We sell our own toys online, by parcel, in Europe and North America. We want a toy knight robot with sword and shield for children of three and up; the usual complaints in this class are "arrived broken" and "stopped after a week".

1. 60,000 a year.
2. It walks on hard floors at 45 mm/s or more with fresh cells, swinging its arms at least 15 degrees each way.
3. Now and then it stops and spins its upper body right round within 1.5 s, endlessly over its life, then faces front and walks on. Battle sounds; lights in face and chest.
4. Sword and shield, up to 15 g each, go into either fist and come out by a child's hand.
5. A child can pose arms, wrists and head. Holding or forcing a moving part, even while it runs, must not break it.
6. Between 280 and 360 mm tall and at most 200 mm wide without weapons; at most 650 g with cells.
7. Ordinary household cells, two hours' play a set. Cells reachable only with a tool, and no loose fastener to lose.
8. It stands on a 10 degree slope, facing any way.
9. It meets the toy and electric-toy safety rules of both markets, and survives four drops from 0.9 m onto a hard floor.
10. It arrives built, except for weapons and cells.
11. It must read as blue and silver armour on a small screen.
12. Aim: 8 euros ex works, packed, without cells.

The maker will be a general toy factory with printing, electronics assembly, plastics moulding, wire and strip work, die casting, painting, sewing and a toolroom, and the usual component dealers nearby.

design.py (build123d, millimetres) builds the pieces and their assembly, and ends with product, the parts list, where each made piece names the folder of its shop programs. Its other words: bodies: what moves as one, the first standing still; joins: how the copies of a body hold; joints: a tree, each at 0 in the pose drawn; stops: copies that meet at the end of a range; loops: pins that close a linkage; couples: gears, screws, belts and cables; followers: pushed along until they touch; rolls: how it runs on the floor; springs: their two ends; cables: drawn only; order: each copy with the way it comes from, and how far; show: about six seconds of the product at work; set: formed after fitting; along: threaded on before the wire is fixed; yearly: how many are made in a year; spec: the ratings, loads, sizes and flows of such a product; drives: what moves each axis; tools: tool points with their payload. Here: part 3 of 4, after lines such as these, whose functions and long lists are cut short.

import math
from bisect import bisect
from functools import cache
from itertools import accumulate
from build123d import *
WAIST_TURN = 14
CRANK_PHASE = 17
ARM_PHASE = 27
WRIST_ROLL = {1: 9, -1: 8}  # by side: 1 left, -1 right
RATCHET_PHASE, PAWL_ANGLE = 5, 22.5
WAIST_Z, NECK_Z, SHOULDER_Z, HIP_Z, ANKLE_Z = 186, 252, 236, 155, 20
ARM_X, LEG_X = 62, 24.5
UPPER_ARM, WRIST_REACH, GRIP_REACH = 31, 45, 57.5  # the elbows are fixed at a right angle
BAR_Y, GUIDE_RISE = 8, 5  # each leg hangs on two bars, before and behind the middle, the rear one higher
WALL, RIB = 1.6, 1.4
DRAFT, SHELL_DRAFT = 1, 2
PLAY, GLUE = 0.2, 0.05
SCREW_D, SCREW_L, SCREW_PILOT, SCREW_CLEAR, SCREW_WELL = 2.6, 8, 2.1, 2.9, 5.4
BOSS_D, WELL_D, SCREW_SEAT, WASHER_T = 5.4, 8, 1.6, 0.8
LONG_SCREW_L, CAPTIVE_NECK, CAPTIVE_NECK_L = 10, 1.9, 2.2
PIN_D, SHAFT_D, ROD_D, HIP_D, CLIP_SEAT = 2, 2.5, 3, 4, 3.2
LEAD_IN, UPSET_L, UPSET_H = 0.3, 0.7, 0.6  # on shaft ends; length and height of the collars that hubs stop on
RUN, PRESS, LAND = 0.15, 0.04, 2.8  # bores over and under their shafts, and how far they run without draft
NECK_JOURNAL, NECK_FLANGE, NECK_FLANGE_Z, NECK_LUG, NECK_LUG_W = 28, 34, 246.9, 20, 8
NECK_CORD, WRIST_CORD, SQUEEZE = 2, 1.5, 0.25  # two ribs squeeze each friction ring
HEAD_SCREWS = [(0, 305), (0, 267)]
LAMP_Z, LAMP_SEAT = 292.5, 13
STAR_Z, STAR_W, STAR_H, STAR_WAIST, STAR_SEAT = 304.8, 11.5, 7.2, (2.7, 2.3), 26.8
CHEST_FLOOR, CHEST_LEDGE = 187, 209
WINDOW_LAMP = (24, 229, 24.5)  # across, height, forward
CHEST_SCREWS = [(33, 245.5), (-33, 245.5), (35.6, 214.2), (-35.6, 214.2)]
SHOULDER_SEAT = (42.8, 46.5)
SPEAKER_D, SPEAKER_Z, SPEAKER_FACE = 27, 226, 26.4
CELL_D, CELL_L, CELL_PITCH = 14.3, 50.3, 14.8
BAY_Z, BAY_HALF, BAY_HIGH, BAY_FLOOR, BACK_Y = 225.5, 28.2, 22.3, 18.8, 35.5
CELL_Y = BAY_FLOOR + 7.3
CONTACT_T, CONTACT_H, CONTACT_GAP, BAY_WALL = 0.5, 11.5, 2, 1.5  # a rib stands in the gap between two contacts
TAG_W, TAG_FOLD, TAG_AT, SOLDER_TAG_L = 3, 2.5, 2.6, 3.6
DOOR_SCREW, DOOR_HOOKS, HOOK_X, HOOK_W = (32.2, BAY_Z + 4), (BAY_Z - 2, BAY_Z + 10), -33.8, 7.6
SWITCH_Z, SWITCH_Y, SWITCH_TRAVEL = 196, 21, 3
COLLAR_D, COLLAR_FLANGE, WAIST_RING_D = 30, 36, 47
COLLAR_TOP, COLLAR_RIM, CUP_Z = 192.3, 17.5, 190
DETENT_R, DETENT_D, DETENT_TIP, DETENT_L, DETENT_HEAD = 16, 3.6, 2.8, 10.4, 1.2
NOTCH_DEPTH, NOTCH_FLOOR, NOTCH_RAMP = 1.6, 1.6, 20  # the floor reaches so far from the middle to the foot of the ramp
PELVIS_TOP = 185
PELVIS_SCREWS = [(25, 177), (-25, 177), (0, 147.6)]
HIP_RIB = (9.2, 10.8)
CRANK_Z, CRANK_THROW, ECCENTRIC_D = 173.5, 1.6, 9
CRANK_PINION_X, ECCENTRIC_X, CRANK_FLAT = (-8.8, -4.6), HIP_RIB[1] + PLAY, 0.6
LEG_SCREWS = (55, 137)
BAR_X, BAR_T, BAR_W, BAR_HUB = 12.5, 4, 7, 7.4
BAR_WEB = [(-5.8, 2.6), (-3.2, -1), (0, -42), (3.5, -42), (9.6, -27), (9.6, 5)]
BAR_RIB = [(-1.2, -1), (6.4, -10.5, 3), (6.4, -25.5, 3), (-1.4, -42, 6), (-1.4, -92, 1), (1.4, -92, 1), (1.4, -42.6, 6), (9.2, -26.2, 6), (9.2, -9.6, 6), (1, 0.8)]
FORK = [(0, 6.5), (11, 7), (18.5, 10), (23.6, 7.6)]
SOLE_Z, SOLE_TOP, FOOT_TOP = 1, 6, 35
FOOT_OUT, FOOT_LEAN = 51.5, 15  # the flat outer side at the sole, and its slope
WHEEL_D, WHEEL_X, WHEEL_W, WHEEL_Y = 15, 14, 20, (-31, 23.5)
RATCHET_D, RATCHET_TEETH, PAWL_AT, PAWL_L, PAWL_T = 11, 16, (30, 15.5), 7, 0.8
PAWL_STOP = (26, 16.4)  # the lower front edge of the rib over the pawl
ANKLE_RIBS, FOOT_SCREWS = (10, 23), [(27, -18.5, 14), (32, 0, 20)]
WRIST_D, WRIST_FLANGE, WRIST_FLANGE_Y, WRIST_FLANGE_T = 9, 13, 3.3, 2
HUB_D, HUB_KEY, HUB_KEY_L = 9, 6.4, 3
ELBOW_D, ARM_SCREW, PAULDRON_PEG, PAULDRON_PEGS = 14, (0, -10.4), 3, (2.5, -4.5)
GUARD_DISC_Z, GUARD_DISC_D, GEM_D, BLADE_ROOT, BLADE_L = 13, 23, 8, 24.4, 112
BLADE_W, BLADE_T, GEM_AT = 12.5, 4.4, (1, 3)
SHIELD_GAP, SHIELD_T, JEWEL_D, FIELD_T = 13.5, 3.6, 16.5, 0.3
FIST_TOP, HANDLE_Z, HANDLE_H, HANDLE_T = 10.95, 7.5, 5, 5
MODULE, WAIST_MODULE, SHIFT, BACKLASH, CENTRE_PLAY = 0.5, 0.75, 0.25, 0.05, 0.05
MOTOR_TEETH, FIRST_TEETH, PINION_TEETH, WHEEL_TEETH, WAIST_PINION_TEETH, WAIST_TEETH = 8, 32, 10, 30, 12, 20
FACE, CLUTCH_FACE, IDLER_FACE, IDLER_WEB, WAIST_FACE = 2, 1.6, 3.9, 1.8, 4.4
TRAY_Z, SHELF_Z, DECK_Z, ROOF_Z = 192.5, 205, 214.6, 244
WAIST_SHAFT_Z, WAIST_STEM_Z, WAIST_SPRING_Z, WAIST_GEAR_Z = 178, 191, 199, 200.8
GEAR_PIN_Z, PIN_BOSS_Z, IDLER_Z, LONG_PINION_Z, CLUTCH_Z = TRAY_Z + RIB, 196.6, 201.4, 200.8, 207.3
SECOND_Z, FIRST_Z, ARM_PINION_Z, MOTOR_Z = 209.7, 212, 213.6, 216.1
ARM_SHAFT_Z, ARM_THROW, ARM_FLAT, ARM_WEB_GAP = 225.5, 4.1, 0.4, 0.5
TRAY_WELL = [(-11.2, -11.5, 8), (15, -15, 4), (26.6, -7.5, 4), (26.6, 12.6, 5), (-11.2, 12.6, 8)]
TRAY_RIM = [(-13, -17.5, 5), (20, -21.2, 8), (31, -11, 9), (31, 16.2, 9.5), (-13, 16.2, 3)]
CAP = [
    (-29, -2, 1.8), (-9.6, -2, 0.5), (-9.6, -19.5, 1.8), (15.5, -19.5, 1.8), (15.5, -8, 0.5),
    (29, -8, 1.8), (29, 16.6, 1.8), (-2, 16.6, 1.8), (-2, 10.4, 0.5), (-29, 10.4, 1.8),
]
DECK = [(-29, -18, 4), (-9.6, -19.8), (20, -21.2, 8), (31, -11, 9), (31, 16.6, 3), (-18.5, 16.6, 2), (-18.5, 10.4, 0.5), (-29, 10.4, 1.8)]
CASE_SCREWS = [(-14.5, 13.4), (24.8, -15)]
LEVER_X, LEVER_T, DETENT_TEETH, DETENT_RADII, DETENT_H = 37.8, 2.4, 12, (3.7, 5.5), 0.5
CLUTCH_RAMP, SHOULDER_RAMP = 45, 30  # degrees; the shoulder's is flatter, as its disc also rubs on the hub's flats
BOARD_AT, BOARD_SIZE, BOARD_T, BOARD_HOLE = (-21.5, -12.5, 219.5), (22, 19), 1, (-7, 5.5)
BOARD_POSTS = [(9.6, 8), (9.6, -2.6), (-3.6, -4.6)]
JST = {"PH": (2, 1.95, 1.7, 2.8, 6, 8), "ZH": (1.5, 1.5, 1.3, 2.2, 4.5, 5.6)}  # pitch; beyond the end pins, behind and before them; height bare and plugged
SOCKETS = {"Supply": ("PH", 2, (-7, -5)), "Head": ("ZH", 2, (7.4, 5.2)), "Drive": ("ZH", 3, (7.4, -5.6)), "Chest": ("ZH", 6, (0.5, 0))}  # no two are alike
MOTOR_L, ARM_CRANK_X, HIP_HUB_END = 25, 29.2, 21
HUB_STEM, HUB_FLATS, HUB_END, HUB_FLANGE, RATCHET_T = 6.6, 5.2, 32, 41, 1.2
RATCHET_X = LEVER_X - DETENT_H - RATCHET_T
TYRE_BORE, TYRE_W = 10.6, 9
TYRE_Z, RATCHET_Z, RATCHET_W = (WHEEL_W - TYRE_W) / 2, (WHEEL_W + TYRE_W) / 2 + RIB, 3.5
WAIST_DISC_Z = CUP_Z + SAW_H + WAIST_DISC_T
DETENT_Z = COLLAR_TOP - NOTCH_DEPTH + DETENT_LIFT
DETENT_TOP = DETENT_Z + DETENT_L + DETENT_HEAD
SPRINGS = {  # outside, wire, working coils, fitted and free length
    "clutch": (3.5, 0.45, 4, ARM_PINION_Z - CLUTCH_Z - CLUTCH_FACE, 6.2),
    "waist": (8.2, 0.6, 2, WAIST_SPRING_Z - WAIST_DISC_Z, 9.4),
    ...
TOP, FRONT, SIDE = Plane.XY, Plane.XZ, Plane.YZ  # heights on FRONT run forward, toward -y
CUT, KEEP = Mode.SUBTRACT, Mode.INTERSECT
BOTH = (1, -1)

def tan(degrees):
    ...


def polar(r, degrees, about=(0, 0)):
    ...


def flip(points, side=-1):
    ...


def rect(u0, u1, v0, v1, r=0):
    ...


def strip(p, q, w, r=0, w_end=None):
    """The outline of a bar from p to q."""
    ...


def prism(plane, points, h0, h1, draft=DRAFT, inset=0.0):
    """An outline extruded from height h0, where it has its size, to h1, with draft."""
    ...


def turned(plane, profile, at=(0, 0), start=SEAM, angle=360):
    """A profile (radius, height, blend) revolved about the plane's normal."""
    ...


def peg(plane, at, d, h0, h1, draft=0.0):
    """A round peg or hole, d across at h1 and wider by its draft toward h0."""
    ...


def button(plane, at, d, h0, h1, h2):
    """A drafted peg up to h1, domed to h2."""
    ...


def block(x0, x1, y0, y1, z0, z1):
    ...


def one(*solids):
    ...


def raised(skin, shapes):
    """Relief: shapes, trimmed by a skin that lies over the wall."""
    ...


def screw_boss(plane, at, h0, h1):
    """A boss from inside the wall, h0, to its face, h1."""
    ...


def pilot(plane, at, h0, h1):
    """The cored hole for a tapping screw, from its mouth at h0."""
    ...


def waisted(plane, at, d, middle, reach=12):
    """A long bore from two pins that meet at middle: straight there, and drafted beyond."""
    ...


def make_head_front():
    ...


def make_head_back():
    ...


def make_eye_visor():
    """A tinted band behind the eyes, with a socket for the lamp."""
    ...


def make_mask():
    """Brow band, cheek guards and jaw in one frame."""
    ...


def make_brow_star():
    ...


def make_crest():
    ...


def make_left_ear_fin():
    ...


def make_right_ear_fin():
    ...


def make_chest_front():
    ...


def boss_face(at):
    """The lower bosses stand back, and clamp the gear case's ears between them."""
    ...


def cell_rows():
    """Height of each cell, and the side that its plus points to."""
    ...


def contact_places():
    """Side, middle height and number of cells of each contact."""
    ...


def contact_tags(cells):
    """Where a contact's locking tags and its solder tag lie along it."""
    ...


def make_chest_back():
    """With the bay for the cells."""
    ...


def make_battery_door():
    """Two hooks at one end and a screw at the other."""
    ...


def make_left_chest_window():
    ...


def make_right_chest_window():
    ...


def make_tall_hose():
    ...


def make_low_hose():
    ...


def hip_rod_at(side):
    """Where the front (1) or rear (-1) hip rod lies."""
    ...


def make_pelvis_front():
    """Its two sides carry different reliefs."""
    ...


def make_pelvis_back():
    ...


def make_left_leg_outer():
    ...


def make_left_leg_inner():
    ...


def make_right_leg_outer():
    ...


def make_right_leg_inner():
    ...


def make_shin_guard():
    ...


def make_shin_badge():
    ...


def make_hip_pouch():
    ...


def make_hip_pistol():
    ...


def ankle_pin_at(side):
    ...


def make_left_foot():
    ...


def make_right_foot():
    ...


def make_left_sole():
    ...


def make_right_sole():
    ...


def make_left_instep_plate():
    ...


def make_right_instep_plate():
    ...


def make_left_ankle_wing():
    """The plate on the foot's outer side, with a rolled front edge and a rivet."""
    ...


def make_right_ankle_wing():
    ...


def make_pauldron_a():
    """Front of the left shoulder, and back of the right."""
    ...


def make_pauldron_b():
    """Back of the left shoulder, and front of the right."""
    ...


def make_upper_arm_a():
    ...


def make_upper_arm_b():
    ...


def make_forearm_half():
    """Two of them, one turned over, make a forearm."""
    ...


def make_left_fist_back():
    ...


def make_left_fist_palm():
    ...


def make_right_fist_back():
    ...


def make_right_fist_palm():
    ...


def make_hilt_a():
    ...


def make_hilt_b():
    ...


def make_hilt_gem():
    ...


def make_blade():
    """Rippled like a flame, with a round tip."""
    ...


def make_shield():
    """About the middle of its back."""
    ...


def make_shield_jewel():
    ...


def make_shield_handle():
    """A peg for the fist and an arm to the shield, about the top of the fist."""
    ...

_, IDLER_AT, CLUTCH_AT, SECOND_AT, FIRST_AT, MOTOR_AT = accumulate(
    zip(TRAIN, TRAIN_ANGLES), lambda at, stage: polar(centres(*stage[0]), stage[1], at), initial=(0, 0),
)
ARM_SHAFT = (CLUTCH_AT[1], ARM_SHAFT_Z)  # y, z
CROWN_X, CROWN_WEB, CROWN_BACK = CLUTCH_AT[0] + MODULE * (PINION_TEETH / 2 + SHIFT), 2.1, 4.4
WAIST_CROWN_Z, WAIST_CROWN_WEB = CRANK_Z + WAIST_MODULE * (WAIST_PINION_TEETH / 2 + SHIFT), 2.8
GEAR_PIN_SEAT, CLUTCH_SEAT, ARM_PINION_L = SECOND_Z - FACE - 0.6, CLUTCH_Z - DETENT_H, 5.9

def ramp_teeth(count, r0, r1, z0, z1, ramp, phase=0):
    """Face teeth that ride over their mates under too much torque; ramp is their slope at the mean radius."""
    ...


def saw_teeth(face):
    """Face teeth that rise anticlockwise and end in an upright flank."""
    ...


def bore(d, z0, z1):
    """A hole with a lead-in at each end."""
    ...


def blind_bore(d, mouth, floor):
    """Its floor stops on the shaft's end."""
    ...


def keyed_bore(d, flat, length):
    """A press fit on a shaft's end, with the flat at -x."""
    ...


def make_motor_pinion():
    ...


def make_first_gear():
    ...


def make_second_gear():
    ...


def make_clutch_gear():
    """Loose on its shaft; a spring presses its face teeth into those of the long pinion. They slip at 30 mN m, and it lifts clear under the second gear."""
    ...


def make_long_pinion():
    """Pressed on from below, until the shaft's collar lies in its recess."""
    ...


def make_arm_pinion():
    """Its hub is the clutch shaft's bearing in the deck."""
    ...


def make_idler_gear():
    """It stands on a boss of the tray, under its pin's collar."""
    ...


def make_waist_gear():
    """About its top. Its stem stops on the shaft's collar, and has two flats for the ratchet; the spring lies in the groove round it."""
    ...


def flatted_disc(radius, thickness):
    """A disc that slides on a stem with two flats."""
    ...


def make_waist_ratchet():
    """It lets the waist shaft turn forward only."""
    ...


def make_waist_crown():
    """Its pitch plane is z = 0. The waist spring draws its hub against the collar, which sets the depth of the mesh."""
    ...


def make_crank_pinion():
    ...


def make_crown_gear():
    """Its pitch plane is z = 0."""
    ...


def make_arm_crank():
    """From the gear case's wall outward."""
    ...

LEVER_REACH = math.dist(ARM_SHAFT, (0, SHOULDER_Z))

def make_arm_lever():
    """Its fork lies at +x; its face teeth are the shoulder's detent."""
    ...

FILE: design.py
def make_shoulder_hub():
    """Along its axis from the middle of the chest: a stem with two flats, the lever's journal, a flange, the chest's journal and a square key."""
    face, (inner, outer), r = LEVER_X + LEVER_T, SHOULDER_SEAT, HUB_STEM / 2
    stem = [(0, HUB_END), (r - 0.4, HUB_END), (r - 0.05, HUB_END + 0.4), (r, LEVER_X), (r, face)]
    body = [
        (HUB_D / 2, face), (HUB_D / 2, HUB_FLANGE), (7.2, HUB_FLANGE), (7.15, inner - PLAY),
        (HUB_D / 2, inner - PLAY), (HUB_D / 2, outer + PLAY), (0, outer + PLAY),
    ]
    with BuildPart() as hub:
        add(turned(TOP, [*stem, *body]))
        add(prism(TOP, rect(-HUB_KEY / 2, HUB_KEY / 2, -HUB_KEY / 2, HUB_KEY / 2, 1), outer, outer + PLAY + HUB_KEY_L, 0))
        add([prism(TOP, rect(-5, 5, s * HUB_FLATS / 2, s * 5), LEVER_X - PLAY, HUB_END - 1, -0.6) for s in BOTH], mode=CUT)
        add([pilot(TOP, (0, 0), HUB_END - 1, HUB_FLANGE), pilot(TOP, (0, 0), outer + 4, HUB_FLANGE)], mode=CUT)
    return hub.part


def make_shoulder_ratchet():
    """It slides on the hub's flats, and the spring presses its teeth into the lever's. They hold 50 mN m; the arm asks 16."""
    with BuildPart() as disc:
        add(flatted_disc(DETENT_RADII[1] + 0.2, RATCHET_T))
        add(ramp_teeth(DETENT_TEETH, *DETENT_RADII, RATCHET_T, RATCHET_T + DETENT_H, SHOULDER_RAMP))
    return disc.part


def make_waist_collar():
    """Fixed in the pelvis: the dark ring, the bearing of chest and waist shaft, the ratchet's teeth and the chest's stop."""
    r, flange, ring, rim = COLLAR_D / 2, COLLAR_FLANGE / 2, WAIST_RING_D / 2, COLLAR_RIM / 2
    under, floor, top = PELVIS_TOP - WALL - 0.25, CHEST_FLOOR + WALL + 0.35, TRAY_Z + RIB + LEAD_IN
    outside = [
        (flange, under - RIB), (flange, under - 0.2), (r, under), (r, PELVIS_TOP + GLUE), (ring, PELVIS_TOP + 0.3),
        (ring, CHEST_FLOOR - 0.4), (r, CHEST_FLOOR - 0.15), (r, floor), (flange, floor + 0.2), (flange - 0.05, COLLAR_TOP),
    ]
    inside = [
        (r - 1.4, COLLAR_TOP), (r - 1.5, PELVIS_TOP + 0.2), (rim + 0.13, PELVIS_TOP + 0.2), (rim, top - LEAD_IN), (rim - LEAD_IN, top),
        (rim - RIB, top), (rim - 1.5, CUP_Z), (0, CUP_Z),
    ]
    below = [
        (0, PELVIS_TOP), (3, PELVIS_TOP), (3.1, CUP_Z - 1.5), (rim - 1.55, CUP_Z - 1.5), (rim - RIB, PELVIS_TOP - 1.3),
        (r - 1.5, PELVIS_TOP - 1.3), (r - 1.45, under - RIB),
    ]
    # The notch's upright side stops the pin when the chest is straight; the other is a ramp, which the pin climbs in the spin
    low, stop = COLLAR_TOP - NOTCH_DEPTH, DETENT_D / 2
    notch = [(stop, low), (stop, low + 2), (-NOTCH_FLOOR - 2 / tan(NOTCH_RAMP), low + 2), (-NOTCH_FLOOR, low)]
    with BuildPart() as collar:
        add(turned(TOP, [*outside, *inside, *below]))
        add(saw_teeth(CUP_Z))
        add([block(-2, 2, s * (r - 1), s * (r + 2), under - 0.5, PELVIS_TOP + 0.5) for s in BOTH])  # keys
        add([bore(ROD_D + RUN, PELVIS_TOP, CUP_Z), prism(SIDE, notch, 4 - r, -flange - 1, 0)], mode=CUT)
    return collar.part


def make_detent_pin():
    """Its head keeps it in the tray."""
    r, top = DETENT_D / 2, DETENT_L + DETENT_HEAD
    with BuildPart() as pin:
        add(turned(TOP, [(0, 0), (DETENT_TIP / 2, 0), (r, r - DETENT_TIP / 2), (r, DETENT_L), (r + 0.6, DETENT_L), (r + 0.6, top), (0, top)]))
    return pin.part


SHAFTS = {  # diameter, length, and where its upset collar starts
    "waist": (ROD_D, 38.5, WAIST_STEM_Z - UPSET_L - WAIST_SHAFT_Z),
    "clutch": (PIN_D, ARM_PINION_Z + ARM_PINION_L - 0.9 - GEAR_PIN_Z, CLUTCH_SEAT - UPSET_L - GEAR_PIN_Z),
    "gear": (PIN_D, 22, GEAR_PIN_SEAT - UPSET_L - GEAR_PIN_Z),
    "arm": (SHAFT_D, (arm_l := 74), arm_l / 2 + CROWN_X + 1.25 * MODULE - UPSET_L),
    "crank": (HIP_D, (crank_l := 33), crank_l / 2 + CRANK_PINION_X[1]),
    "axle": (PIN_D, 24, None),
    "ankle": (ROD_D, 16, None),
}
FLATS = {"arm": (ARM_FLAT, arm_l / 2 - ARM_CRANK_X), "crank": (CRANK_FLAT, crank_l / 2 - ECCENTRIC_X)}  # depth and length
ANKLE_PIN_X, AXLE_Z = (sum(ANKLE_RIBS) - SHAFTS["ankle"][1]) / 2, (WHEEL_W - SHAFTS["axle"][1]) / 2


def shaft_profile(name):
    d, length, at = SHAFTS[name]
    r = d / 2
    collar = [(r, at), (r + UPSET_H, at), (r + UPSET_H, at + UPSET_L), (r, at + UPSET_L)] if at else []
    return [(0, 0), (r - LEAD_IN, 0), (r, LEAD_IN), *collar, (r, length - LEAD_IN), (r - LEAD_IN, length), (0, length)]


def shaft(name):
    """The flats on its two ends face opposite ways: they set the cranks half a turn apart, and their steps stop the hubs."""
    d, length, _ = SHAFTS[name]
    with BuildPart() as rod:
        add(turned(TOP, shaft_profile(name)))
        if name in FLATS:
            depth, reach = FLATS[name]
            add([block(d / 2 - depth, d, -d, d, 0, reach), block(depth - d / 2, -d, -d, d, length - reach, length)], mode=CUT)
    return rod.part


def make_waist_shaft():
    return shaft("waist")


def make_clutch_shaft():
    return shaft("clutch")


def make_arm_shaft():
    return shaft("arm")


def make_crankshaft():
    return shaft("crank")


def make_axle():
    return shaft("axle")


def make_ankle_pin():
    return shaft("ankle")


def make_gear_pin():
    """Pressed into the tray, and steadied by the deck."""
    return shaft("gear")


# ======== Gear case
def tray_room(wall=RIB):
    return one(prism(TOP, TRAY_WELL, SHELF_Z + 2, TRAY_Z + wall, 0.7, wall), prism(TOP, TRAY_RIM, DECK_Z + 1, SHELF_Z + wall, 0.7, wall))


def detent_bore():
    """Open to the top, with a step for the pin's head."""
    r, wide, step = (DETENT_D + RUN) / 2, DETENT_D / 2 + 0.8, COLLAR_TOP - NOTCH_DEPTH + DETENT_L - 0.1
    return turned(TOP, [(0, TRAY_Z), (r, TRAY_Z), (r + 0.08, step), (wide, step), (wide + 0.13, DECK_Z), (0, DECK_Z)], (-DETENT_R, 0))


def make_gear_tray():
    pins = (IDLER_AT, SECOND_AT, FIRST_AT)
    with BuildPart() as tray:
        add([prism(TOP, TRAY_WELL, SHELF_Z + 2, TRAY_Z, 0.7), prism(TOP, TRAY_RIM, DECK_Z, SHELF_Z, 0.7)])
        add([peg(TOP, (-DETENT_R, 0), 7.4, DECK_Z, TRAY_Z, 0.7), prism(TOP, rect(-DETENT_R + 2, -10, -1.6, 1.6), DECK_Z, TRAY_Z, 0.7)])
        add([peg(TOP, at, BOSS_D, DECK_Z, SHELF_Z + 0.6, 0.5) for at in CASE_SCREWS])
        add(prism(TOP, rect(2.6, 4.2, 11.5, SWITCH_Y - 5), SHELF_Z + 1, SWITCH_Z - 3, 0.7))  # backs the switch against a finger's push
        add(tray_room(), mode=CUT)
        add([peg(TOP, at, 4.6, TRAY_Z + 1, PIN_BOSS_Z, DRAFT) for at in (*pins, CLUTCH_AT)])
        add(raised(tray_room(RIB / 2), [screw_boss(TOP, CASE_SCREWS[1], SHELF_Z + 0.6, DECK_Z)]))
        add([Pos(*at) * blind_bore(PIN_D - PRESS / 2, PIN_BOSS_Z, GEAR_PIN_Z) for at in pins], mode=CUT)
        add(Pos(*CLUTCH_AT) * blind_bore(PIN_D + RUN, PIN_BOSS_Z, GEAR_PIN_Z - 0.1), mode=CUT)
        add([pilot(TOP, at, DECK_Z + 1, SHELF_Z + 1.8) for at in CASE_SCREWS], mode=CUT)
        add([detent_bore(), blind_bore(COLLAR_RIM + PLAY, TRAY_Z, TRAY_Z + 2)], mode=CUT)
    return tray.part


def arm_shaft_seat(side, z0, z1, grow=0.0):
    """The stretch of the cap's side wall that the deck fills, under the arm shaft."""
    outer = CAP[0][0] * -side
    return prism(TOP, rect(outer + side * 5 * grow, outer - side * (1.8 + 5 * grow), ARM_SHAFT[0] - 2.4 - grow, ARM_SHAFT[0] + 2.4 + grow), z0, z1, 0.5)


def case_bores():
    return [peg(SIDE, ARM_SHAFT, SHAFT_D + RUN, s * 26, s * 31) for s in BOTH]


def on_board(u, v):
    return BOARD_AT[0] + u, BOARD_AT[1] + v


def ear_slots():
    x, z = CHEST_SCREWS[2]
    return [
        prism(FRONT, flip([(x - 1.6, z + 4), (x - 1.5, z - 1.5, 1.4), (x + 1.5, z - 1.5, 1.4), (x + 1.6, z + 4)], s), -WALL / 2, WALL / 2, 0)
        for s in BOTH
    ]


def make_gear_deck():
    """The tray's lid, which carries the motor, the arm shaft and the board."""
    z, funnel = BOARD_AT[2], DECK_Z - 2
    ear_x, ear_z = CHEST_SCREWS[2]
    with BuildPart() as deck:
        add(prism(TOP, DECK, DECK_Z, MOTOR_Z))
        add([peg(TOP, at, 6.6, DECK_Z, MOTOR_Z) for at in CASE_SCREWS])
        # Forked ears, which the chest's lower bosses clamp
        add([prism(TOP, rect(s * 28, s * 31.2, -3, 3, 0.5), DECK_Z, MOTOR_Z) for s in BOTH])
        add([
            prism(TOP, rect(s * start, s * (ear_x + 2.8), -WALL / 2, WALL / 2), DECK_Z + 0.7, end, 0.5)
            for s in BOTH for start, end in ((29.4, ear_z + 3.4), (31.2, ear_z - 2.8))
        ])
        add(ear_slots(), mode=CUT)
        # Lips in the tray's rim
        add([
            prism(TOP, rect(u0, u1, v0, v1), DECK_Z + 0.5, DECK_Z - 1.5)
            for u0, u1, v0, v1 in ((-11.5, -10.2, -9, 6), (-5, 12, 13.4, 14.7), (-4, 0, -16.9, -15.8), (28.2, 29.5, -5, 5))
        ])
        add(peg(TOP, polar(2.6, 0, SECOND_AT), 2.2, DECK_Z + 0.5, SECOND_Z + FACE + 0.15, DRAFT))  # keeps the second gear down
        add([arm_shaft_seat(s, DECK_Z + 0.5, ARM_SHAFT_Z - GLUE) for s in BOTH])
        add([peg(TOP, SECOND_AT, 4.6, DECK_Z + 0.5, MOTOR_Z + 1.1, DRAFT), peg(TOP, (0, 0), 6.6, DECK_Z + 0.5, funnel, DRAFT)])
        # Against the motor's flat
        add(prism(TOP, rect(MOTOR_AT[0] - 5, MOTOR_AT[0] + 4.5, MOTOR_AT[1] + 7.55, MOTOR_AT[1] + 9.05), DECK_Z + 0.5, MOTOR_Z + 8, 0.5))
        add([screw_boss(TOP, on_board(*BOARD_HOLE), DECK_Z - 5, z), *(peg(TOP, on_board(*at), 1.8, DECK_Z + 0.5, z, DRAFT) for at in BOARD_POSTS)])
        r = (ROD_D + RUN) / 2
        add(turned(TOP, [(0, funnel), (r + 0.8, funnel), (r, funnel + 1.2), (r, MOTOR_Z), (0, MOTOR_Z)]), mode=CUT)  # leads the waist shaft in
        add([Pos(*at) * blind_bore(PIN_D + RUN, DECK_Z, top) for at, top in ((IDLER_AT, MOTOR_Z), (FIRST_AT, MOTOR_Z), (SECOND_AT, MOTOR_Z - 0.1))], mode=CUT)
        add([
            peg(TOP, CLUTCH_AT, 6.6 + RUN, DECK_Z - 1, MOTOR_Z + 1),
            peg(TOP, MOTOR_AT, 6.1, DECK_Z - 1, MOTOR_Z + 1),
            pilot(TOP, on_board(*BOARD_HOLE), z + 1, DECK_Z - 3.5),
        ], mode=CUT)
        add([peg(TOP, at, SCREW_CLEAR, DECK_Z - 1, MOTOR_Z + 1) for at in CASE_SCREWS] + case_bores(), mode=CUT)
    return deck.part


def cap_room(wall=RIB):
    return prism(TOP, CAP, MOTOR_Z - 1, ROOF_Z + RIB - wall, 0.7, wall)


def cap_window():
    """The front is open at the motor."""
    return prism(FRONT, [
        (MOTOR_AT[0] - 10.5, MOTOR_Z - 2), (MOTOR_AT[0] + 10.5, MOTOR_Z - 2), (MOTOR_AT[0] + 10.2, ROOF_Z), (MOTOR_AT[0] - 10.2, ROOF_Z),
    ], 14, 22, 0)


def make_gear_cap():
    with BuildPart() as cap:
        add(prism(TOP, CAP, MOTOR_Z, ROOF_Z + RIB, 0.7))
        add([peg(TOP, at, BOSS_D + 0.2, MOTOR_Z, MOTOR_Z + RIB) for at in CASE_SCREWS])
        add([block(x - 2.6, x + 2.6, y, y - math.copysign(reach, y), MOTOR_Z, MOTOR_Z + RIB) for (x, y), reach in zip(CASE_SCREWS, (3.6, 7.6))])
        add([cap_room(), cap_window(), *(arm_shaft_seat(s, MOTOR_Z - 1, ARM_SHAFT_Z + GLUE, 0.1) for s in BOTH)], mode=CUT)
        add(peg(TOP, MOTOR_AT, 12.8, ROOF_Z + 0.5, MOTOR_Z + MOTOR_L + GLUE, DRAFT))
        add([
            peg(TOP, MOTOR_AT, 10.05, MOTOR_Z + 20, ROOF_Z + 2, 0.5),
            *(peg(TOP, at, SCREW_CLEAR, MOTOR_Z - 1, MOTOR_Z + 2) for at in CASE_SCREWS),
            *case_bores(),
        ], mode=CUT)
    return cap.part


# ======== Leg drive and wheels
def make_eccentric():
    """Its disc runs in the drive bar's fork; from the step on the crankshaft outward."""
    start, end = BAR_X - 0.3 - ECCENTRIC_X, BAR_X + BAR_T + 0.3 - ECCENTRIC_X
    with BuildPart() as cam:
        add([peg(TOP, (0, 0), 5.7, 0, start), peg(TOP, (CRANK_THROW, 0), ECCENTRIC_D, start, end)])
        add(keyed_bore(HIP_D, CRANK_FLAT, end), mode=CUT)
    return cam.part


FORK_AT = (BAR_Y, CRANK_Z - HIP_Z)  # the crankshaft, from the hip rod
FORK_ANGLE, FORK_REACH = math.degrees(math.atan2(FORK_AT[1], FORK_AT[0])), math.hypot(*FORK_AT)
LEG_L = HIP_Z - ANKLE_Z


def leg_bar(side, driven):
    """About its hip rod; its hubs reach toward the ribs that bear it. A drive bar bears 35 N at the foot fore and aft, and 25 N sideways."""
    a, b = side * BAR_X, side * (BAR_X + BAR_T)
    with BuildPart() as bar:
        with BuildSketch(SIDE.offset(a)):
            with Locations((0, -LEG_L / 2)):
                SlotCenterToCenter(LEG_L, BAR_W, rotation=90)
            Circle(BAR_HUB / 2 + 0.2)
            if driven:
                Polygon(*BAR_WEB, align=None)
                # Eyes for the leg's two bosses; the far one is slotted
                for z, slotted in zip(LEG_SCREWS, (1, 0.1)):
                    with Locations((0, z - HIP_Z)):
                        SlotCenterToCenter(slotted, WELL_D + 4.4, rotation=90)
                        SlotCenterToCenter(slotted, WELL_D + 0.4, rotation=90, mode=CUT)
                with Locations(Rot(0, 0, FORK_ANGLE)):
                    Polygon(*((u, -v) for u, v in FORK), *reversed(FORK), align=None)
                with Locations(Rot(0, 0, FORK_ANGLE) * Pos(FORK_REACH + 3, 0)):
                    SlotCenterToCenter(2 * CRANK_THROW + 6.6, ECCENTRIC_D + RUN, mode=CUT)
        extrude(amount=b - a)
        hubs = ((0, BAR_HUB, HIP_RIB[1] + PLAY, HIP_HUB_END), (-LEG_L, BAR_W - 0.8, ANKLE_RIBS[0] + 1, ANKLE_RIBS[1] - 1))
        add([peg(SIDE, (0, z), d, start, side * end, 0.6) for z, d, *ends in hubs for start, end in zip((a, b), ends)])
        if driven:
            add(prism(SIDE, BAR_RIB, b, side * HIP_HUB_END))
        add([waisted(SIDE, (0, z), d, (a + b) / 2) for z, d in ((0, HIP_D + RUN), (-LEG_L, ROD_D - PRESS))], mode=CUT)
    return bar.part


def make_left_drive_bar():
    return leg_bar(1, True)


def make_right_drive_bar():
    return leg_bar(-1, True)


def make_guide_bar():
    return leg_bar(1, False)


def make_hip_rod():
    """Headed, with a groove for its clip."""
    end, r = HIP_HUB_END + 0.15, HIP_D / 2
    with BuildPart() as rod:
        add(turned(TOP, [
            (0, -end - 1.2), (r + 1, -end - 1.2, 0.3), (r + 1, -end, 0.2), (r, -end), (r, end), (CLIP_SEAT / 2, end),
            (CLIP_SEAT / 2, end + 0.65), (r, end + 0.65), (r, end + 2 - LEAD_IN), (r - LEAD_IN, end + 2), (0, end + 2),
        ]))
    return rod.part


def make_ratchet_wheel():
    """Front and rear wheel: a seat for the tyre in its middle, so that both feet stand alike, and the ratchet, which has a pawl only at the rear."""
    r, step, seat, flange = RATCHET_D / 2, 360 / RATCHET_TEETH, TYRE_BORE / 2, TYRE_Z + TYRE_W
    with BuildPart() as wheel:
        add(turned(TOP, [
            (0, 0), (2.1, 0), (2.17, TYRE_Z), (seat - 0.07, TYRE_Z), (seat, flange - LAND),
            (seat, flange), (6.6, flange), (6.6, RATCHET_Z), (2.15, RATCHET_Z), (2.1, WHEEL_W), (0, WHEEL_W),
        ]))
        add(prism(
            TOP,
            [polar(radius, k * step + lead) for k in range(RATCHET_TEETH) for radius, lead in ((r - 0.9, 0), (r, 0), (r, 3))],
            RATCHET_Z,
            RATCHET_Z + RATCHET_W,
            0,
        ))
        add([
            turned(TOP, [(2.3, TYRE_Z - 1), (seat - 1.3, TYRE_Z - 1), (seat - 1.5, RATCHET_Z), (2.5, RATCHET_Z)]),
            waisted(TOP, (0, 0), PIN_D - PRESS, WHEEL_W / 2),
        ], mode=CUT)
    return wheel.part


def make_tyre():
    """Stretched over its seat."""
    bore_r = TYRE_BORE / 2 - 0.25
    with BuildPart() as tyre:
        add(turned(TOP, [(bore_r, 0), (WHEEL_D / 2, 0, 0.8), (WHEEL_D / 2, TYRE_W, 0.8), (bore_r, TYRE_W)]))
    return tyre.part


def pawl_outline():
    ear, (a, b) = 0.8, (RATCHET_Z + 0.7, RATCHET_Z + RATCHET_W - 0.3)
    return [
        (-2, ear, 0.4), (-2, -ear, 0.4), (0, -ear), (0, -2, 0.4), (a, -2, 0.4), (a, -PAWL_L, 0.4), (b, -PAWL_L, 0.4),
        (b, -2, 0.4), (WHEEL_W, -2, 0.4), (WHEEL_W, -ear), (WHEEL_W + 2, -ear, 0.4), (WHEEL_W + 2, ear, 0.4),
    ]


def make_pawl():
    """A flap that hangs by two ears and lies on the ratchet; it reaches toward -y."""
    with BuildPart() as pawl:
        add(prism(TOP, pawl_outline(), -PAWL_T / 2, PAWL_T / 2, 0))
    return pawl.part

# ======== Springs, contacts and board
def spring(name):
    outer, wire, _, fitted, _ = SPRINGS[name]
    with BuildPart() as coil:
        with BuildSketch():
            Circle(outer / 2)
            Circle(outer / 2 - wire, mode=CUT)
        extrude(amount=fitted)
    return coil.part


def make_clutch_spring():
    return spring("clutch")


def make_waist_spring():
    return spring("waist")


def make_detent_spring():
    return spring("detent")


def make_shoulder_spring():
    return spring("shoulder")


def make_cell_spring():
    return spring("cell")


def contact_outline(cells, locking_l=0.0):
    """From the bay's floor upward, with its tags through the floor; the locking tags only if their length is given."""
    half, (locking, solder) = (cells * CELL_PITCH - CONTACT_GAP) / 2, contact_tags(cells)
    tags = [(u, locking_l) for u in locking if locking_l] + [(u, SOLDER_TAG_L) for u in solder]
    lower = [p for u, long in tags for p in ((u - TAG_W / 2, 0), (u - TAG_W / 2, -long, 0.4), (u + TAG_W / 2, -long, 0.4), (u + TAG_W / 2, 0))]
    return [(-half, 0, 0.5), *lower, (half, 0, 0.5), (half, CONTACT_H, 1), (-half, CONTACT_H, 1)]


def contact_plate(cells):
    """Its locking tags are folded under the bay's floor once it is in."""
    t, under = CONTACT_T, -BAY_WALL
    folded = [(0.2, 0), (under, 0, t), (under, -TAG_FOLD), (under - t, -TAG_FOLD), (under - t, t, 2 * t), (0.2, t)]
    with BuildPart() as plate:
        add(prism(TOP, contact_outline(cells), 0, t, 0))
        add([prism(SIDE, folded, u - TAG_W / 2, u + TAG_W / 2, 0) for u in contact_tags(cells)[0]])
    return plate.part


def make_end_contact():
    return contact_plate(1)


def make_bridge_contact():
    return contact_plate(2)


def make_sound_board():
    with BuildPart() as board:
        with BuildSketch():
            RectangleRounded(*BOARD_SIZE, 1.5)
            with Locations(BOARD_HOLE):
                Circle(1.5, mode=CUT)
        extrude(amount=BOARD_T)
    return board.part


# ======== Bought parts
def revolved(profile):
    with BuildPart() as part:
        add(turned(TOP, profile))
    return part.part


def tapping_screw(length, shank):
    return revolved([(0, -length), (0.25, -length), (SCREW_D / 2, 2.08 - length), *shank, (2.45, 0), (2.45, 1.25), (1.65, 2.16), (0, 2.16)])


def make_screw(length=SCREW_L):
    return tapping_screw(length, [(SCREW_D / 2, 0)])


def make_door_screw():
    """Captive: a clip on its neck keeps it in the door, which it lifts as it comes out."""
    return tapping_screw(SCREW_L, [(SCREW_D / 2, -CAPTIVE_NECK_L), (CAPTIVE_NECK / 2, -CAPTIVE_NECK_L), (CAPTIVE_NECK / 2, 0)])


def make_washer():
    return revolved(rect(1.6, 4.5, 0, WASHER_T))


def e_clip(outer, groove, mouth, t):
    with BuildPart() as clip:
        with BuildSketch():
            Circle(outer / 2)
            Circle(groove / 2, mode=CUT)
            with Locations((2, 0)):
                Rectangle(4, mouth, mode=CUT)
        extrude(amount=t)
    return clip.part


def make_hip_clip():
    return e_clip(7, CLIP_SEAT, 2.7, 0.6)


def make_door_clip():
    return e_clip(4.5, CAPTIVE_NECK, 1.6, 0.5)


def o_ring(bore_d, cord):
    with BuildPart() as ring:
        Torus((bore_d + cord) / 2, cord / 2)
    return ring.part


def make_neck_ring():
    return o_ring(NECK_JOURNAL, NECK_CORD)


def make_wrist_ring():
    return o_ring(WRIST_D, WRIST_CORD)


def make_cell():
    r = CELL_D / 2
    return revolved([(0, 0), (r - 0.4, 0), (r, 0.5), (r, 48.6), (r - 0.4, 49.1), (2.55, 49.1), (2.55, CELL_L), (0, CELL_L)])


def make_lamp():
    """LED, 3 mm."""
    with BuildPart() as lamp:
        add([peg(TOP, (0, 0), 3.8, 0, 1), button(TOP, (0, 0), 2.9, 1, 3.7, 5.14), *(block(s, s * 1.5, -0.25, 0.25, -4, 0.5) for s in BOTH)])
    return lamp.part


def make_motor():
    """Size 130, with its two tags."""
    with BuildPart() as motor:
        with BuildSketch():
            Circle(10)
            Rectangle(20, 15, mode=KEEP)
        extrude(amount=-MOTOR_L)
        add([
            peg(TOP, (0, 0), 6, 0, 1.6),
            peg(TOP, (0, 0), 10, -MOTOR_L - 2, -MOTOR_L),
            *(block(s * 3, s * 5, 7, 9.5, -MOTOR_L + 1.6, -MOTOR_L + 2) for s in BOTH),
        ])
        add(peg(TOP, (0, 0), PIN_D + 0.04, -MOTOR_L + 1, 2), mode=CUT)
    return motor.part


def make_motor_shaft():
    return revolved(rect(0, PIN_D / 2, -MOTOR_L + 1.1, 9.5))


def make_capacitor():
    """A ceramic disc, hanging from the motor's tags by its leads."""
    with BuildPart() as disc:
        add(turned(FRONT, [(0, -1), (2.5, -1, 0.9), (2.5, 1, 0.9), (0, 1)], (0, -6)))
        add([prism(FRONT, strip((s * 1.2, -5), (s * 4, -0.6), 0.5), -0.25, 0.25, 0) for s in BOTH])
        add([block(s * 3.6, s * 4.3, -0.25, 0.25, -0.9, 0) for s in BOTH])
    return disc.part


def make_speaker():
    with BuildPart() as speaker:
        add(turned(TOP, [
            (0, -1.2), (SPEAKER_D / 2 - 1.5, -0.6), (SPEAKER_D / 2 - 1.5, 0), (SPEAKER_D / 2, 0), (SPEAKER_D / 2, -2), (7, -3), (7, -4.6), (0, -4.6),
        ]))
        add([block(s * 8.5, s * 11, -1, 1, -2, -3.4) for s in BOTH])
    return speaker.part


def make_switch():
    """A slide switch, 12 x 6 x 5, with its two tags."""
    with BuildPart() as switch:
        add([block(-6, 6, -5, 0, -3, 3), *(block(x - 0.4, x + 0.4, -7, -4, -0.2, 0.2) for x in (-3.5, 0))])
        add([block(-4.5, 4.5, -2.6, -0.5, -2.1, 2.1), block(-3, 3, -1, 1, -1.6, 1.6)], mode=CUT)
    return switch.part


def make_switch_knob():
    with BuildPart() as knob:
        add([block(-3, 3, -2.55, -0.55, -2.05, 2.05), block(-1.5, 1.5, -1, 4.5, -1.5, 1.5)])
    return knob.part


def jst_outline(name, inset=0.0):
    """About the middle of its row of pins."""
    series, ways, _ = SOCKETS[name]
    pitch, end, behind, before, *_ = JST[series]
    half = pitch * (ways - 1) / 2 + end - inset
    return -half, half, inset - before, behind - inset


def make_socket(name):
    """A shrouded header, with a slot for the plug's key; its pins are left out."""
    high, (*_, behind) = JST[SOCKETS[name][0]][4], jst_outline(name)
    with BuildPart() as socket:
        add(block(*jst_outline(name), 0, high))
        add([block(*jst_outline(name, 0.5), 1.5, high), block(-0.6, 0.6, 0, behind, 1.5, high)], mode=CUT)
    return socket.part


def make_plug(name):
    """A crimp housing with a key, and a rim to pull it by."""
    (high, plugged), (*_, behind) = JST[SOCKETS[name][0]][4:], jst_outline(name)
    with BuildPart() as housing:
        add([block(*jst_outline(name, 0.49), 1.5, high + 0.1), block(-0.5, 0.5, 0, behind, 2, high + 0.1), block(*jst_outline(name), high + 0.1, plugged)])
    return housing.part


# ======== Where everything stands
def across(x, at, angle=0, side=1):
    """A place at (x, y, z) whose z runs along side * x, and whose x points at angle from y toward z."""
    return Location(Plane((x, *at), (0, *polar(1, angle)), (side, 0, 0)))


def ahead(at, h, angle=0, side=1):
    """A place at height h over FRONT whose z runs forward (1) or back (-1), and whose x points at angle from x toward z."""
    u, v = polar(1, angle)
    return Location(Plane((at[0], -h, at[1]), (u, 0, v), (0, -side, 0)))


def upright(at, z, angle=0, over=False):
    return Pos(*at, z) * Rot(0, 0, angle) * Rot(180 * over, 0, 0)


def bearing(p, q):
    return math.degrees(math.atan2(q[1] - p[1], q[0] - p[0]))


def meshing(at, count, mate_at, mate_count, mate_angle):
    """The angle at which a gear stands in mesh with its mate."""
    line = bearing(mate_at, at)
    return line + 180 + 180 / count - (mate_angle - line) * mate_count / count


def swung(at, angle):
    return Pos(0, *at) * Rot(angle, 0, 0) * Pos(0, -at[0], -at[1])


SIDES = {1: "left", -1: "right"}
CHEST = Rot(0, 0, WAIST_TURN)
SHOULDER = (0, SHOULDER_Z)
LEVER_ANGLE = bearing(SHOULDER, ARM_SHAFT)
HIP_THROW = {s: 90 - 90 * s - CRANK_PHASE for s in BOTH}
ARM_CRANK = {s: 90 - 90 * s + ARM_PHASE for s in BOTH}
HIP_ANGLE = {s: bearing((0, 0), polar(CRANK_THROW, HIP_THROW[s], (FORK_REACH, 0))) for s in BOTH}
ARM_ANGLE = {s: bearing((0, 0), polar(ARM_THROW, ARM_CRANK[s], (LEVER_REACH, 0))) for s in BOTH}
LEG = {s: swung(hip_rod_at(1), HIP_ANGLE[s]) for s in BOTH}
GUIDE = {s: swung(hip_rod_at(-1), HIP_ANGLE[s]) for s in BOTH}
FOOT = {s: Pos(0, *polar(LEG_L, HIP_ANGLE[s] - 90, (0, LEG_L))) for s in BOTH}
SWING = {s: CHEST * swung(SHOULDER, ARM_ANGLE[s]) for s in BOTH}
ARM = {s: SWING[s] * Pos(s * ARM_X, *SHOULDER) for s in BOTH}
HAND = {s: ARM[s] * Pos(0, -WRIST_REACH, -UPPER_ARM) * Rot(0, WRIST_ROLL[s], 0) for s in BOTH}
GRIP = {s: HAND[s] * Pos(0, WRIST_REACH - GRIP_REACH, FIST_TOP) for s in BOTH}
BUCKLER = GRIP[-1] * Pos(0, -SHIELD_GAP, 2 - HANDLE_Z)
WING_AT = {s: FOOT[s] * Pos(s * (FOOT_OUT - 0.1), 0, SOLE_TOP + 0.65) * Rot(0, -s * FOOT_LEAN, 0) for s in BOTH}
WHEEL_FROM = {1: WHEEL_X, -1: -WHEEL_X - WHEEL_W}
FRONT_WHEEL, REAR_WHEEL = ({s: FOOT[s] * across(WHEEL_FROM[s], (y, WHEEL_D / 2), RATCHET_PHASE) for s in BOTH} for y in WHEEL_Y)

IDLER_ANGLE = meshing(IDLER_AT, WAIST_PINION_TEETH, (0, 0), WAIST_TEETH, -WAIST_TURN)
CLUTCH_ANGLE = meshing(CLUTCH_AT, PINION_TEETH, IDLER_AT, WHEEL_TEETH, IDLER_ANGLE)
SECOND_ANGLE = meshing(SECOND_AT, PINION_TEETH, CLUTCH_AT, WHEEL_TEETH, CLUTCH_ANGLE)
FIRST_ANGLE = meshing(FIRST_AT, PINION_TEETH, SECOND_AT, WHEEL_TEETH, SECOND_ANGLE)
MOTOR_ANGLE = meshing(MOTOR_AT, MOTOR_TEETH, FIRST_AT, FIRST_TEETH, FIRST_ANGLE)
BAY_END = BAY_HALF - CONTACT_T
CONTACTS = [(cells, CHEST * across(s * BAY_END, (BAY_FLOOR, z), -90 * s, s)) for s, z, cells in contact_places()]
MOTOR = CHEST * upright(MOTOR_AT, MOTOR_Z, over=True)
PLUGGED = {name: CHEST * Pos(*on_board(*at), BOARD_AT[2] + BOARD_T) for name, (*_, at) in SOCKETS.items()}
LAMPS = [ahead((0, LAMP_Z), LAMP_SEAT - 1), *(ahead((s * WINDOW_LAMP[0], WINDOW_LAMP[1]), WINDOW_LAMP[2] - 1) for s in BOTH)]

if __name__ == "__main__":
    screw, washer, axle, ankle_pin, gear_pin = make_screw(), make_washer(), make_axle(), make_ankle_pin(), make_gear_pin()
    long_screw = make_screw(LONG_SCREW_L)
    hip_rod, hip_clip, eccentric, guide_bar = make_hip_rod(), make_hip_clip(), make_eccentric(), make_guide_bar()
    shin_guard, shin_badge, pawl = make_shin_guard(), make_shin_badge(), make_pawl()
    ratchet_wheel, tyre = make_ratchet_wheel(), make_tyre()
    arm_crank, arm_lever = make_arm_crank(), make_arm_lever()
    shoulder_hub, shoulder_ratchet, shoulder_spring = make_shoulder_hub(), make_shoulder_ratchet(), make_shoulder_spring()
    upper_arm_a, upper_arm_b, forearm_half, wrist_ring = make_upper_arm_a(), make_upper_arm_b(), make_forearm_half(), make_wrist_ring()
    pauldron_a, pauldron_b, hilt_gem = make_pauldron_a(), make_pauldron_b(), make_hilt_gem()
    cell, cell_spring, end_contact, bridge_contact, lamp = make_cell(), make_cell_spring(), make_end_contact(), make_bridge_contact(), make_lamp()

    assembly = Compound(children=[
        Location() * make_pelvis_front(),  # Pelvis front-1
        Location() * make_pelvis_back(),  # Pelvis back-1
        *[ahead(at, -SCREW_SEAT, side=-1) * screw for at in PELVIS_SCREWS],  # Pelvis screw
        Location() * make_waist_collar(),  # Waist collar-1
        *[across(0, hip_rod_at(s)) * hip_rod for s in BOTH],  # Hip rod
        *[across(HIP_HUB_END + 0.175, hip_rod_at(s), -90) * hip_clip for s in BOTH],  # Hip clip
        across(-SHAFTS["crank"][1] / 2, (0, CRANK_Z), FORK_ANGLE + HIP_THROW[1]) * make_crankshaft(),  # Crankshaft-1
        across(CRANK_PINION_X[0], (0, CRANK_Z), 90) * make_crank_pinion(),  # Crank pinion-1
        *[across(s * ECCENTRIC_X, (0, CRANK_Z), FORK_ANGLE + HIP_THROW[s], s) * eccentric for s in BOTH],  # Eccentric
        Pos(0, 0, WAIST_SHAFT_Z) * make_waist_shaft(),  # Waist shaft-1
        upright((0, 0), WAIST_CROWN_Z, over=True) * make_waist_crown(),  # Waist crown-1
        Pos(0, 0, WAIST_GEAR_Z) * make_waist_gear(),  # Waist gear-1
        upright((0, 0), WAIST_DISC_Z, over=True) * make_waist_ratchet(),  # Waist ratchet-1
        Pos(0, 0, WAIST_DISC_Z) * make_waist_spring(),  # Waist spring-1

        LEG[1] * Pos(0, *hip_rod_at(1)) * make_left_drive_bar(),  # Left drive bar-1
        LEG[-1] * Pos(0, *hip_rod_at(1)) * make_right_drive_bar(),  # Right drive bar-1
        *[GUIDE[s] * upright((0, BAR_Y), HIP_Z + GUIDE_RISE, 90 - 90 * s) * guide_bar for s in BOTH],  # Guide bar
        *[FOOT[s] * across(s * ANKLE_PIN_X, ankle_pin_at(k), side=s) * ankle_pin for s in BOTH for k in BOTH],  # Ankle pin
        LEG[1] * make_left_leg_outer(),  # Left leg outer-1
        LEG[1] * make_left_leg_inner(),  # Left leg inner-1
        LEG[-1] * make_right_leg_outer(),  # Right leg outer-1
        LEG[-1] * make_right_leg_inner(),  # Right leg inner-1
        *[LEG[s] * across(s * (LEG_X - SCREW_SEAT), (-BAR_Y, z), side=-s) * screw for s in BOTH for z in LEG_SCREWS],  # Leg screw
        *[LEG[s] * Pos(s * LEG_X, 0, 0) * shin_guard for s in BOTH],  # Shin guard
        *[LEG[s] * Pos(s * LEG_X, 0, 0) * shin_badge for s in BOTH],  # Shin badge
        LEG[1] * make_hip_pouch(),  # Hip pouch-1
        LEG[-1] * make_hip_pistol(),  # Hip pistol-1

        FOOT[1] * make_left_foot(),  # Left foot-1
        FOOT[-1] * make_right_foot(),  # Right foot-1
        FOOT[1] * make_left_sole(),  # Left sole-1
        FOOT[-1] * make_right_sole(),  # Right sole-1
        FOOT[1] * make_left_instep_plate(),  # Left instep plate-1
        FOOT[-1] * make_right_instep_plate(),  # Right instep plate-1
        WING_AT[1] * make_left_ankle_wing(),  # Left ankle wing-1
        WING_AT[-1] * make_right_ankle_wing(),  # Right ankle wing-1
        *[FOOT[s] * upright((s * x, y), z - SCREW_SEAT, over=True) * screw for s in BOTH for x, y, z in FOOT_SCREWS],  # Foot screw
        *[wheel[s] * ratchet_wheel for s in BOTH for wheel in (FRONT_WHEEL, REAR_WHEEL)],  # Ratchet wheel
        *[wheel[s] * Pos(0, 0, TYRE_Z) * tyre for s in BOTH for wheel in (FRONT_WHEEL, REAR_WHEEL)],  # Tyre
        *[wheel[s] * Pos(0, 0, AXLE_Z) * axle for s in BOTH for wheel in (FRONT_WHEEL, REAR_WHEEL)],  # Axle
        *[FOOT[s] * Pos(WHEEL_FROM[s], *PAWL_AT) * Rot(PAWL_ANGLE, 0, 0) * pawl for s in BOTH],  # Pawl

        CHEST * make_gear_tray(),  # Gear tray-1
        CHEST * make_gear_deck(),  # Gear deck-1
        CHEST * make_gear_cap(),  # Gear cap-1
        *[CHEST * upright(at, MOTOR_Z + RIB) * long_screw for at in CASE_SCREWS],  # Case screw
        MOTOR * make_motor(),  # Motor-1
        MOTOR * make_motor_shaft(),  # Motor shaft-1
        CHEST * Pos(MOTOR_AT[0], MOTOR_AT[1] - 8.55, MOTOR_Z + MOTOR_L - 2) * make_capacitor(),  # Capacitor-1
        CHEST * upright(MOTOR_AT, DECK_Z - 0.6, MOTOR_ANGLE, over=True) * make_motor_pinion(),  # Motor pinion-1
        CHEST * upright(FIRST_AT, FIRST_Z, FIRST_ANGLE) * make_first_gear(),  # First gear-1
        CHEST * upright(SECOND_AT, SECOND_Z, SECOND_ANGLE) * make_second_gear(),  # Second gear-1
        *[CHEST * upright(at, GEAR_PIN_Z) * gear_pin for at in (FIRST_AT, SECOND_AT, IDLER_AT)],  # Gear pin
        CHEST * upright(CLUTCH_AT, GEAR_PIN_Z) * make_clutch_shaft(),  # Clutch shaft-1
        CHEST * upright(CLUTCH_AT, LONG_PINION_Z, CLUTCH_ANGLE) * make_long_pinion(),  # Long pinion-1
        CHEST * upright(CLUTCH_AT, CLUTCH_Z, CLUTCH_ANGLE) * make_clutch_gear(),  # Clutch gear-1
        CHEST * upright(CLUTCH_AT, CLUTCH_Z + CLUTCH_FACE) * make_clutch_spring(),  # Clutch spring-1
        CHEST * upright(CLUTCH_AT, ARM_PINION_Z) * make_arm_pinion(),  # Arm pinion-1
        CHEST * upright(IDLER_AT, IDLER_Z, IDLER_ANGLE) * make_idler_gear(),  # Idler gear-1
        CHEST * Pos(-DETENT_R, 0, DETENT_Z) * make_detent_pin(),  # Detent pin-1
        CHEST * Pos(-DETENT_R, 0, DETENT_TOP) * make_detent_spring(),  # Detent spring-1
        CHEST * across(-SHAFTS["arm"][1] / 2, ARM_SHAFT, LEVER_ANGLE + ARM_CRANK[1]) * make_arm_shaft(),  # Arm shaft-1
        CHEST * across(CROWN_X, ARM_SHAFT, -90, -1) * make_crown_gear(),  # Crown gear-1
        *[CHEST * across(s * ARM_CRANK_X, ARM_SHAFT, LEVER_ANGLE + ARM_CRANK[s], s) * arm_crank for s in BOTH],  # Arm crank
        CHEST * Pos(*BOARD_AT) * make_sound_board(),  # Sound board-1
        CHEST * upright(on_board(*BOARD_HOLE), BOARD_AT[2] + BOARD_T) * screw,  # Board screw-1
        PLUGGED["Supply"] * make_socket("Supply"),  # Supply socket-1
        PLUGGED["Supply"] * make_plug("Supply"),  # Supply plug-1
        PLUGGED["Head"] * make_socket("Head"),  # Head socket-1
        PLUGGED["Head"] * make_plug("Head"),  # Head plug-1
        PLUGGED["Drive"] * make_socket("Drive"),  # Drive socket-1
        PLUGGED["Drive"] * make_plug("Drive"),  # Drive plug-1
        PLUGGED["Chest"] * make_socket("Chest"),  # Chest socket-1
        PLUGGED["Chest"] * make_plug("Chest"),  # Chest plug-1

        CHEST * make_chest_front(),  # Chest front-1
        CHEST * make_chest_back(),  # Chest back-1
        *[CHEST * ahead(at, -boss_face(at) - SCREW_SEAT, side=-1) * long_screw for at in CHEST_SCREWS],  # Chest screw
        CHEST * make_left_chest_window(),  # Left chest window-1
        CHEST * make_right_chest_window(),  # Right chest window-1
        CHEST * make_tall_hose(),  # Tall hose-1
        CHEST * make_low_hose(),  # Low hose-1
        CHEST * ahead((0, SPEAKER_Z), SPEAKER_FACE) * make_speaker(),  # Speaker-1
        *[CHEST * place * lamp for place in LAMPS],  # Lamp
        CHEST * Pos(0, SWITCH_Y, SWITCH_Z) * make_switch(),  # Switch-1
        CHEST * Pos(-SWITCH_TRAVEL / 2, SWITCH_Y, SWITCH_Z) * make_switch_knob(),  # Switch knob-1
        *[place * end_contact for cells, place in CONTACTS if cells == 1],  # End contact
        *[place * bridge_contact for cells, place in CONTACTS if cells == 2],  # Bridge contact
        *[CHEST * across(-s * BAY_END, (CELL_Y, z), side=s) * cell_spring for z, s in cell_rows()],  # Cell spring
        *[CHEST * across(s * (BAY_END - CELL_L), (CELL_Y, z), side=s) * cell for z, s in cell_rows()],  # Cell
        CHEST * make_battery_door(),  # Battery door-1
        CHEST * ahead(DOOR_SCREW, -BACK_Y - WALL, side=-1) * make_door_screw(),  # Door screw-1
        CHEST * ahead(DOOR_SCREW, 0.05 - BACK_Y, -90) * make_door_clip(),  # Door clip-1

        CHEST * make_head_front(),  # Head front-1
        CHEST * make_head_back(),  # Head back-1
        *[CHEST * ahead(at, -SCREW_SEAT, side=-1) * screw for at in HEAD_SCREWS],  # Head screw
        CHEST * Pos(0, 0, NECK_FLANGE_Z + WALL + NECK_CORD / 2) * make_neck_ring(),  # Neck ring-1
        CHEST * make_eye_visor(),  # Eye visor-1
        CHEST * make_mask(),  # Mask-1
        CHEST * Pos(0, -STAR_SEAT, STAR_Z) * make_brow_star(),  # Brow star-1
        CHEST * make_crest(),  # Crest-1
        CHEST * make_left_ear_fin(),  # Left ear fin-1
        CHEST * make_right_ear_fin(),  # Right ear fin-1

        *[SWING[s] * across(s * LEVER_X, SHOULDER, LEVER_ANGLE, s) * arm_lever for s in BOTH],  # Arm lever
        *[SWING[s] * across(0, SHOULDER, side=s) * shoulder_hub for s in BOTH],  # Shoulder hub
        *[SWING[s] * across(s * RATCHET_X, SHOULDER, side=s) * shoulder_ratchet for s in BOTH],  # Shoulder ratchet
        *[SWING[s] * across(s * HUB_END, SHOULDER, side=s) * shoulder_spring for s in BOTH],  # Shoulder spring
        *[SWING[s] * across(s * HUB_END, SHOULDER, side=-s) * washer for s in BOTH],  # Washer
        *[SWING[s] * across(s * (HUB_END - WASHER_T), SHOULDER, side=-s) * screw for s in BOTH],  # Spring screw
        *[SWING[s] * across(s * (SHOULDER_SEAT[1] + PLAY + HUB_KEY_L + SCREW_SEAT), SHOULDER, side=s) * screw for s in BOTH],  # Hub screw
        *[ARM[s] * upper_arm_a for s in BOTH],  # Upper arm A
        *[ARM[s] * upper_arm_b for s in BOTH],  # Upper arm B
        *[ARM[s] * across(-SCREW_SEAT, ARM_SCREW, side=-1) * screw for s in BOTH],  # Arm screw
        *[ARM[s] * Rot(0, 0, 90 - 90 * s) * pauldron_a for s in BOTH],  # Pauldron A
        *[ARM[s] * Rot(0, 0, 90 + 90 * s) * pauldron_b for s in BOTH],  # Pauldron B
        *[ARM[s] * Pos(0, 0, -UPPER_ARM) * Rot(0, turn, 0) * forearm_half for s in BOTH for turn in (0, 180)],  # Forearm half
        *[ARM[s] * ahead((0, -UPPER_ARM), WRIST_REACH - WRIST_FLANGE_Y + WRIST_CORD / 2) * wrist_ring for s in BOTH],  # Wrist ring
        HAND[1] * make_left_fist_back(),  # Left fist back-1
        HAND[1] * make_left_fist_palm(),  # Left fist palm-1
        HAND[-1] * make_right_fist_back(),  # Right fist back-1
        HAND[-1] * make_right_fist_palm(),  # Right fist palm-1

        GRIP[1] * make_hilt_a(),  # Hilt A-1
        GRIP[1] * make_hilt_b(),  # Hilt B-1
        GRIP[1] * make_blade(),  # Blade-1
        *[GRIP[1] * Pos(0, 0, GUARD_DISC_Z) * across(s * 6.55, GEM_AT, side=s) * hilt_gem for s in BOTH],  # Hilt gem
        GRIP[-1] * make_shield_handle(),  # Shield handle-1
        BUCKLER * make_shield(),  # Shield-1
        BUCKLER * Pos(0, -SHIELD_T - GLUE, 0) * make_shield_jewel(),  # Shield jewel-1
    ])


# ======== The product
X, Y, Z = (1, 0, 0), (0, 1, 0), (0, 0, 1)
LEFT, RIGHT, FORE, AFT, ABOVE, BELOW = X, (-1, 0, 0), (0, -1, 0), Y, Z, (0, 0, -1)
STILL = Location()
BLUE, TINTED, SILVER, BLACK, WHITE = "#1450be plastic", "#1226b4 plastic", "silver paint", "black plastic", "white plastic"


def spot(frame, *point):
    return [round(v, 3) for v in (frame * Pos(*point)).position]


def way(frame, direction):
    return [round(v, 5) for v in (frame * Pos(*direction)).position - frame.position]


def copies(name, *numbers):
    return [f"{name}-{n}" for n in numbers or (1,)]


def each(*names):
    return [f"{name}-1" for name in names]


def made(material, finish, *names):
    return {name: {"folder": name.lower().replace(" ", "_"), "material": material, "finish": finish} for name in names}


def handed(*names):
    return [f"{side.title()} {name}" for name in names for side in SIDES.values()]


def joint(name, on, moves, frame, point, axis, kind="hinge", **more):
    return {"name": name, "type": kind, "on": on, "moves": moves, "at": spot(frame, *point), "axis": way(frame, axis), **more}


def put(what, frame=STILL, comes=None, travel=30, **more):
    """A step of the order; comes is a direction in the frame, or a list of moves from the place outward."""
    step = {"put": [what] if isinstance(what, str) else what, **more}
    if isinstance(comes, list):
        return {**step, "path": [way(frame, move) for move in comes]}
    return {**step, "from": way(frame, comes), "travel": travel} if comes else step


def group(name, *steps):
    return {"group": name, "steps": list(steps)}


def geared(follows, drive, ratio, follower, driver):
    return {"follows": follows, "drive": drive, "ratio": ratio, "between": [follower, driver]}


PAWL_LIFT = round(PAWL_ANGLE + 180 - bearing(PAWL_AT, PAWL_STOP) - math.degrees(math.asin(PAWL_T / 2 / math.dist(PAWL_AT, PAWL_STOP))), 1)
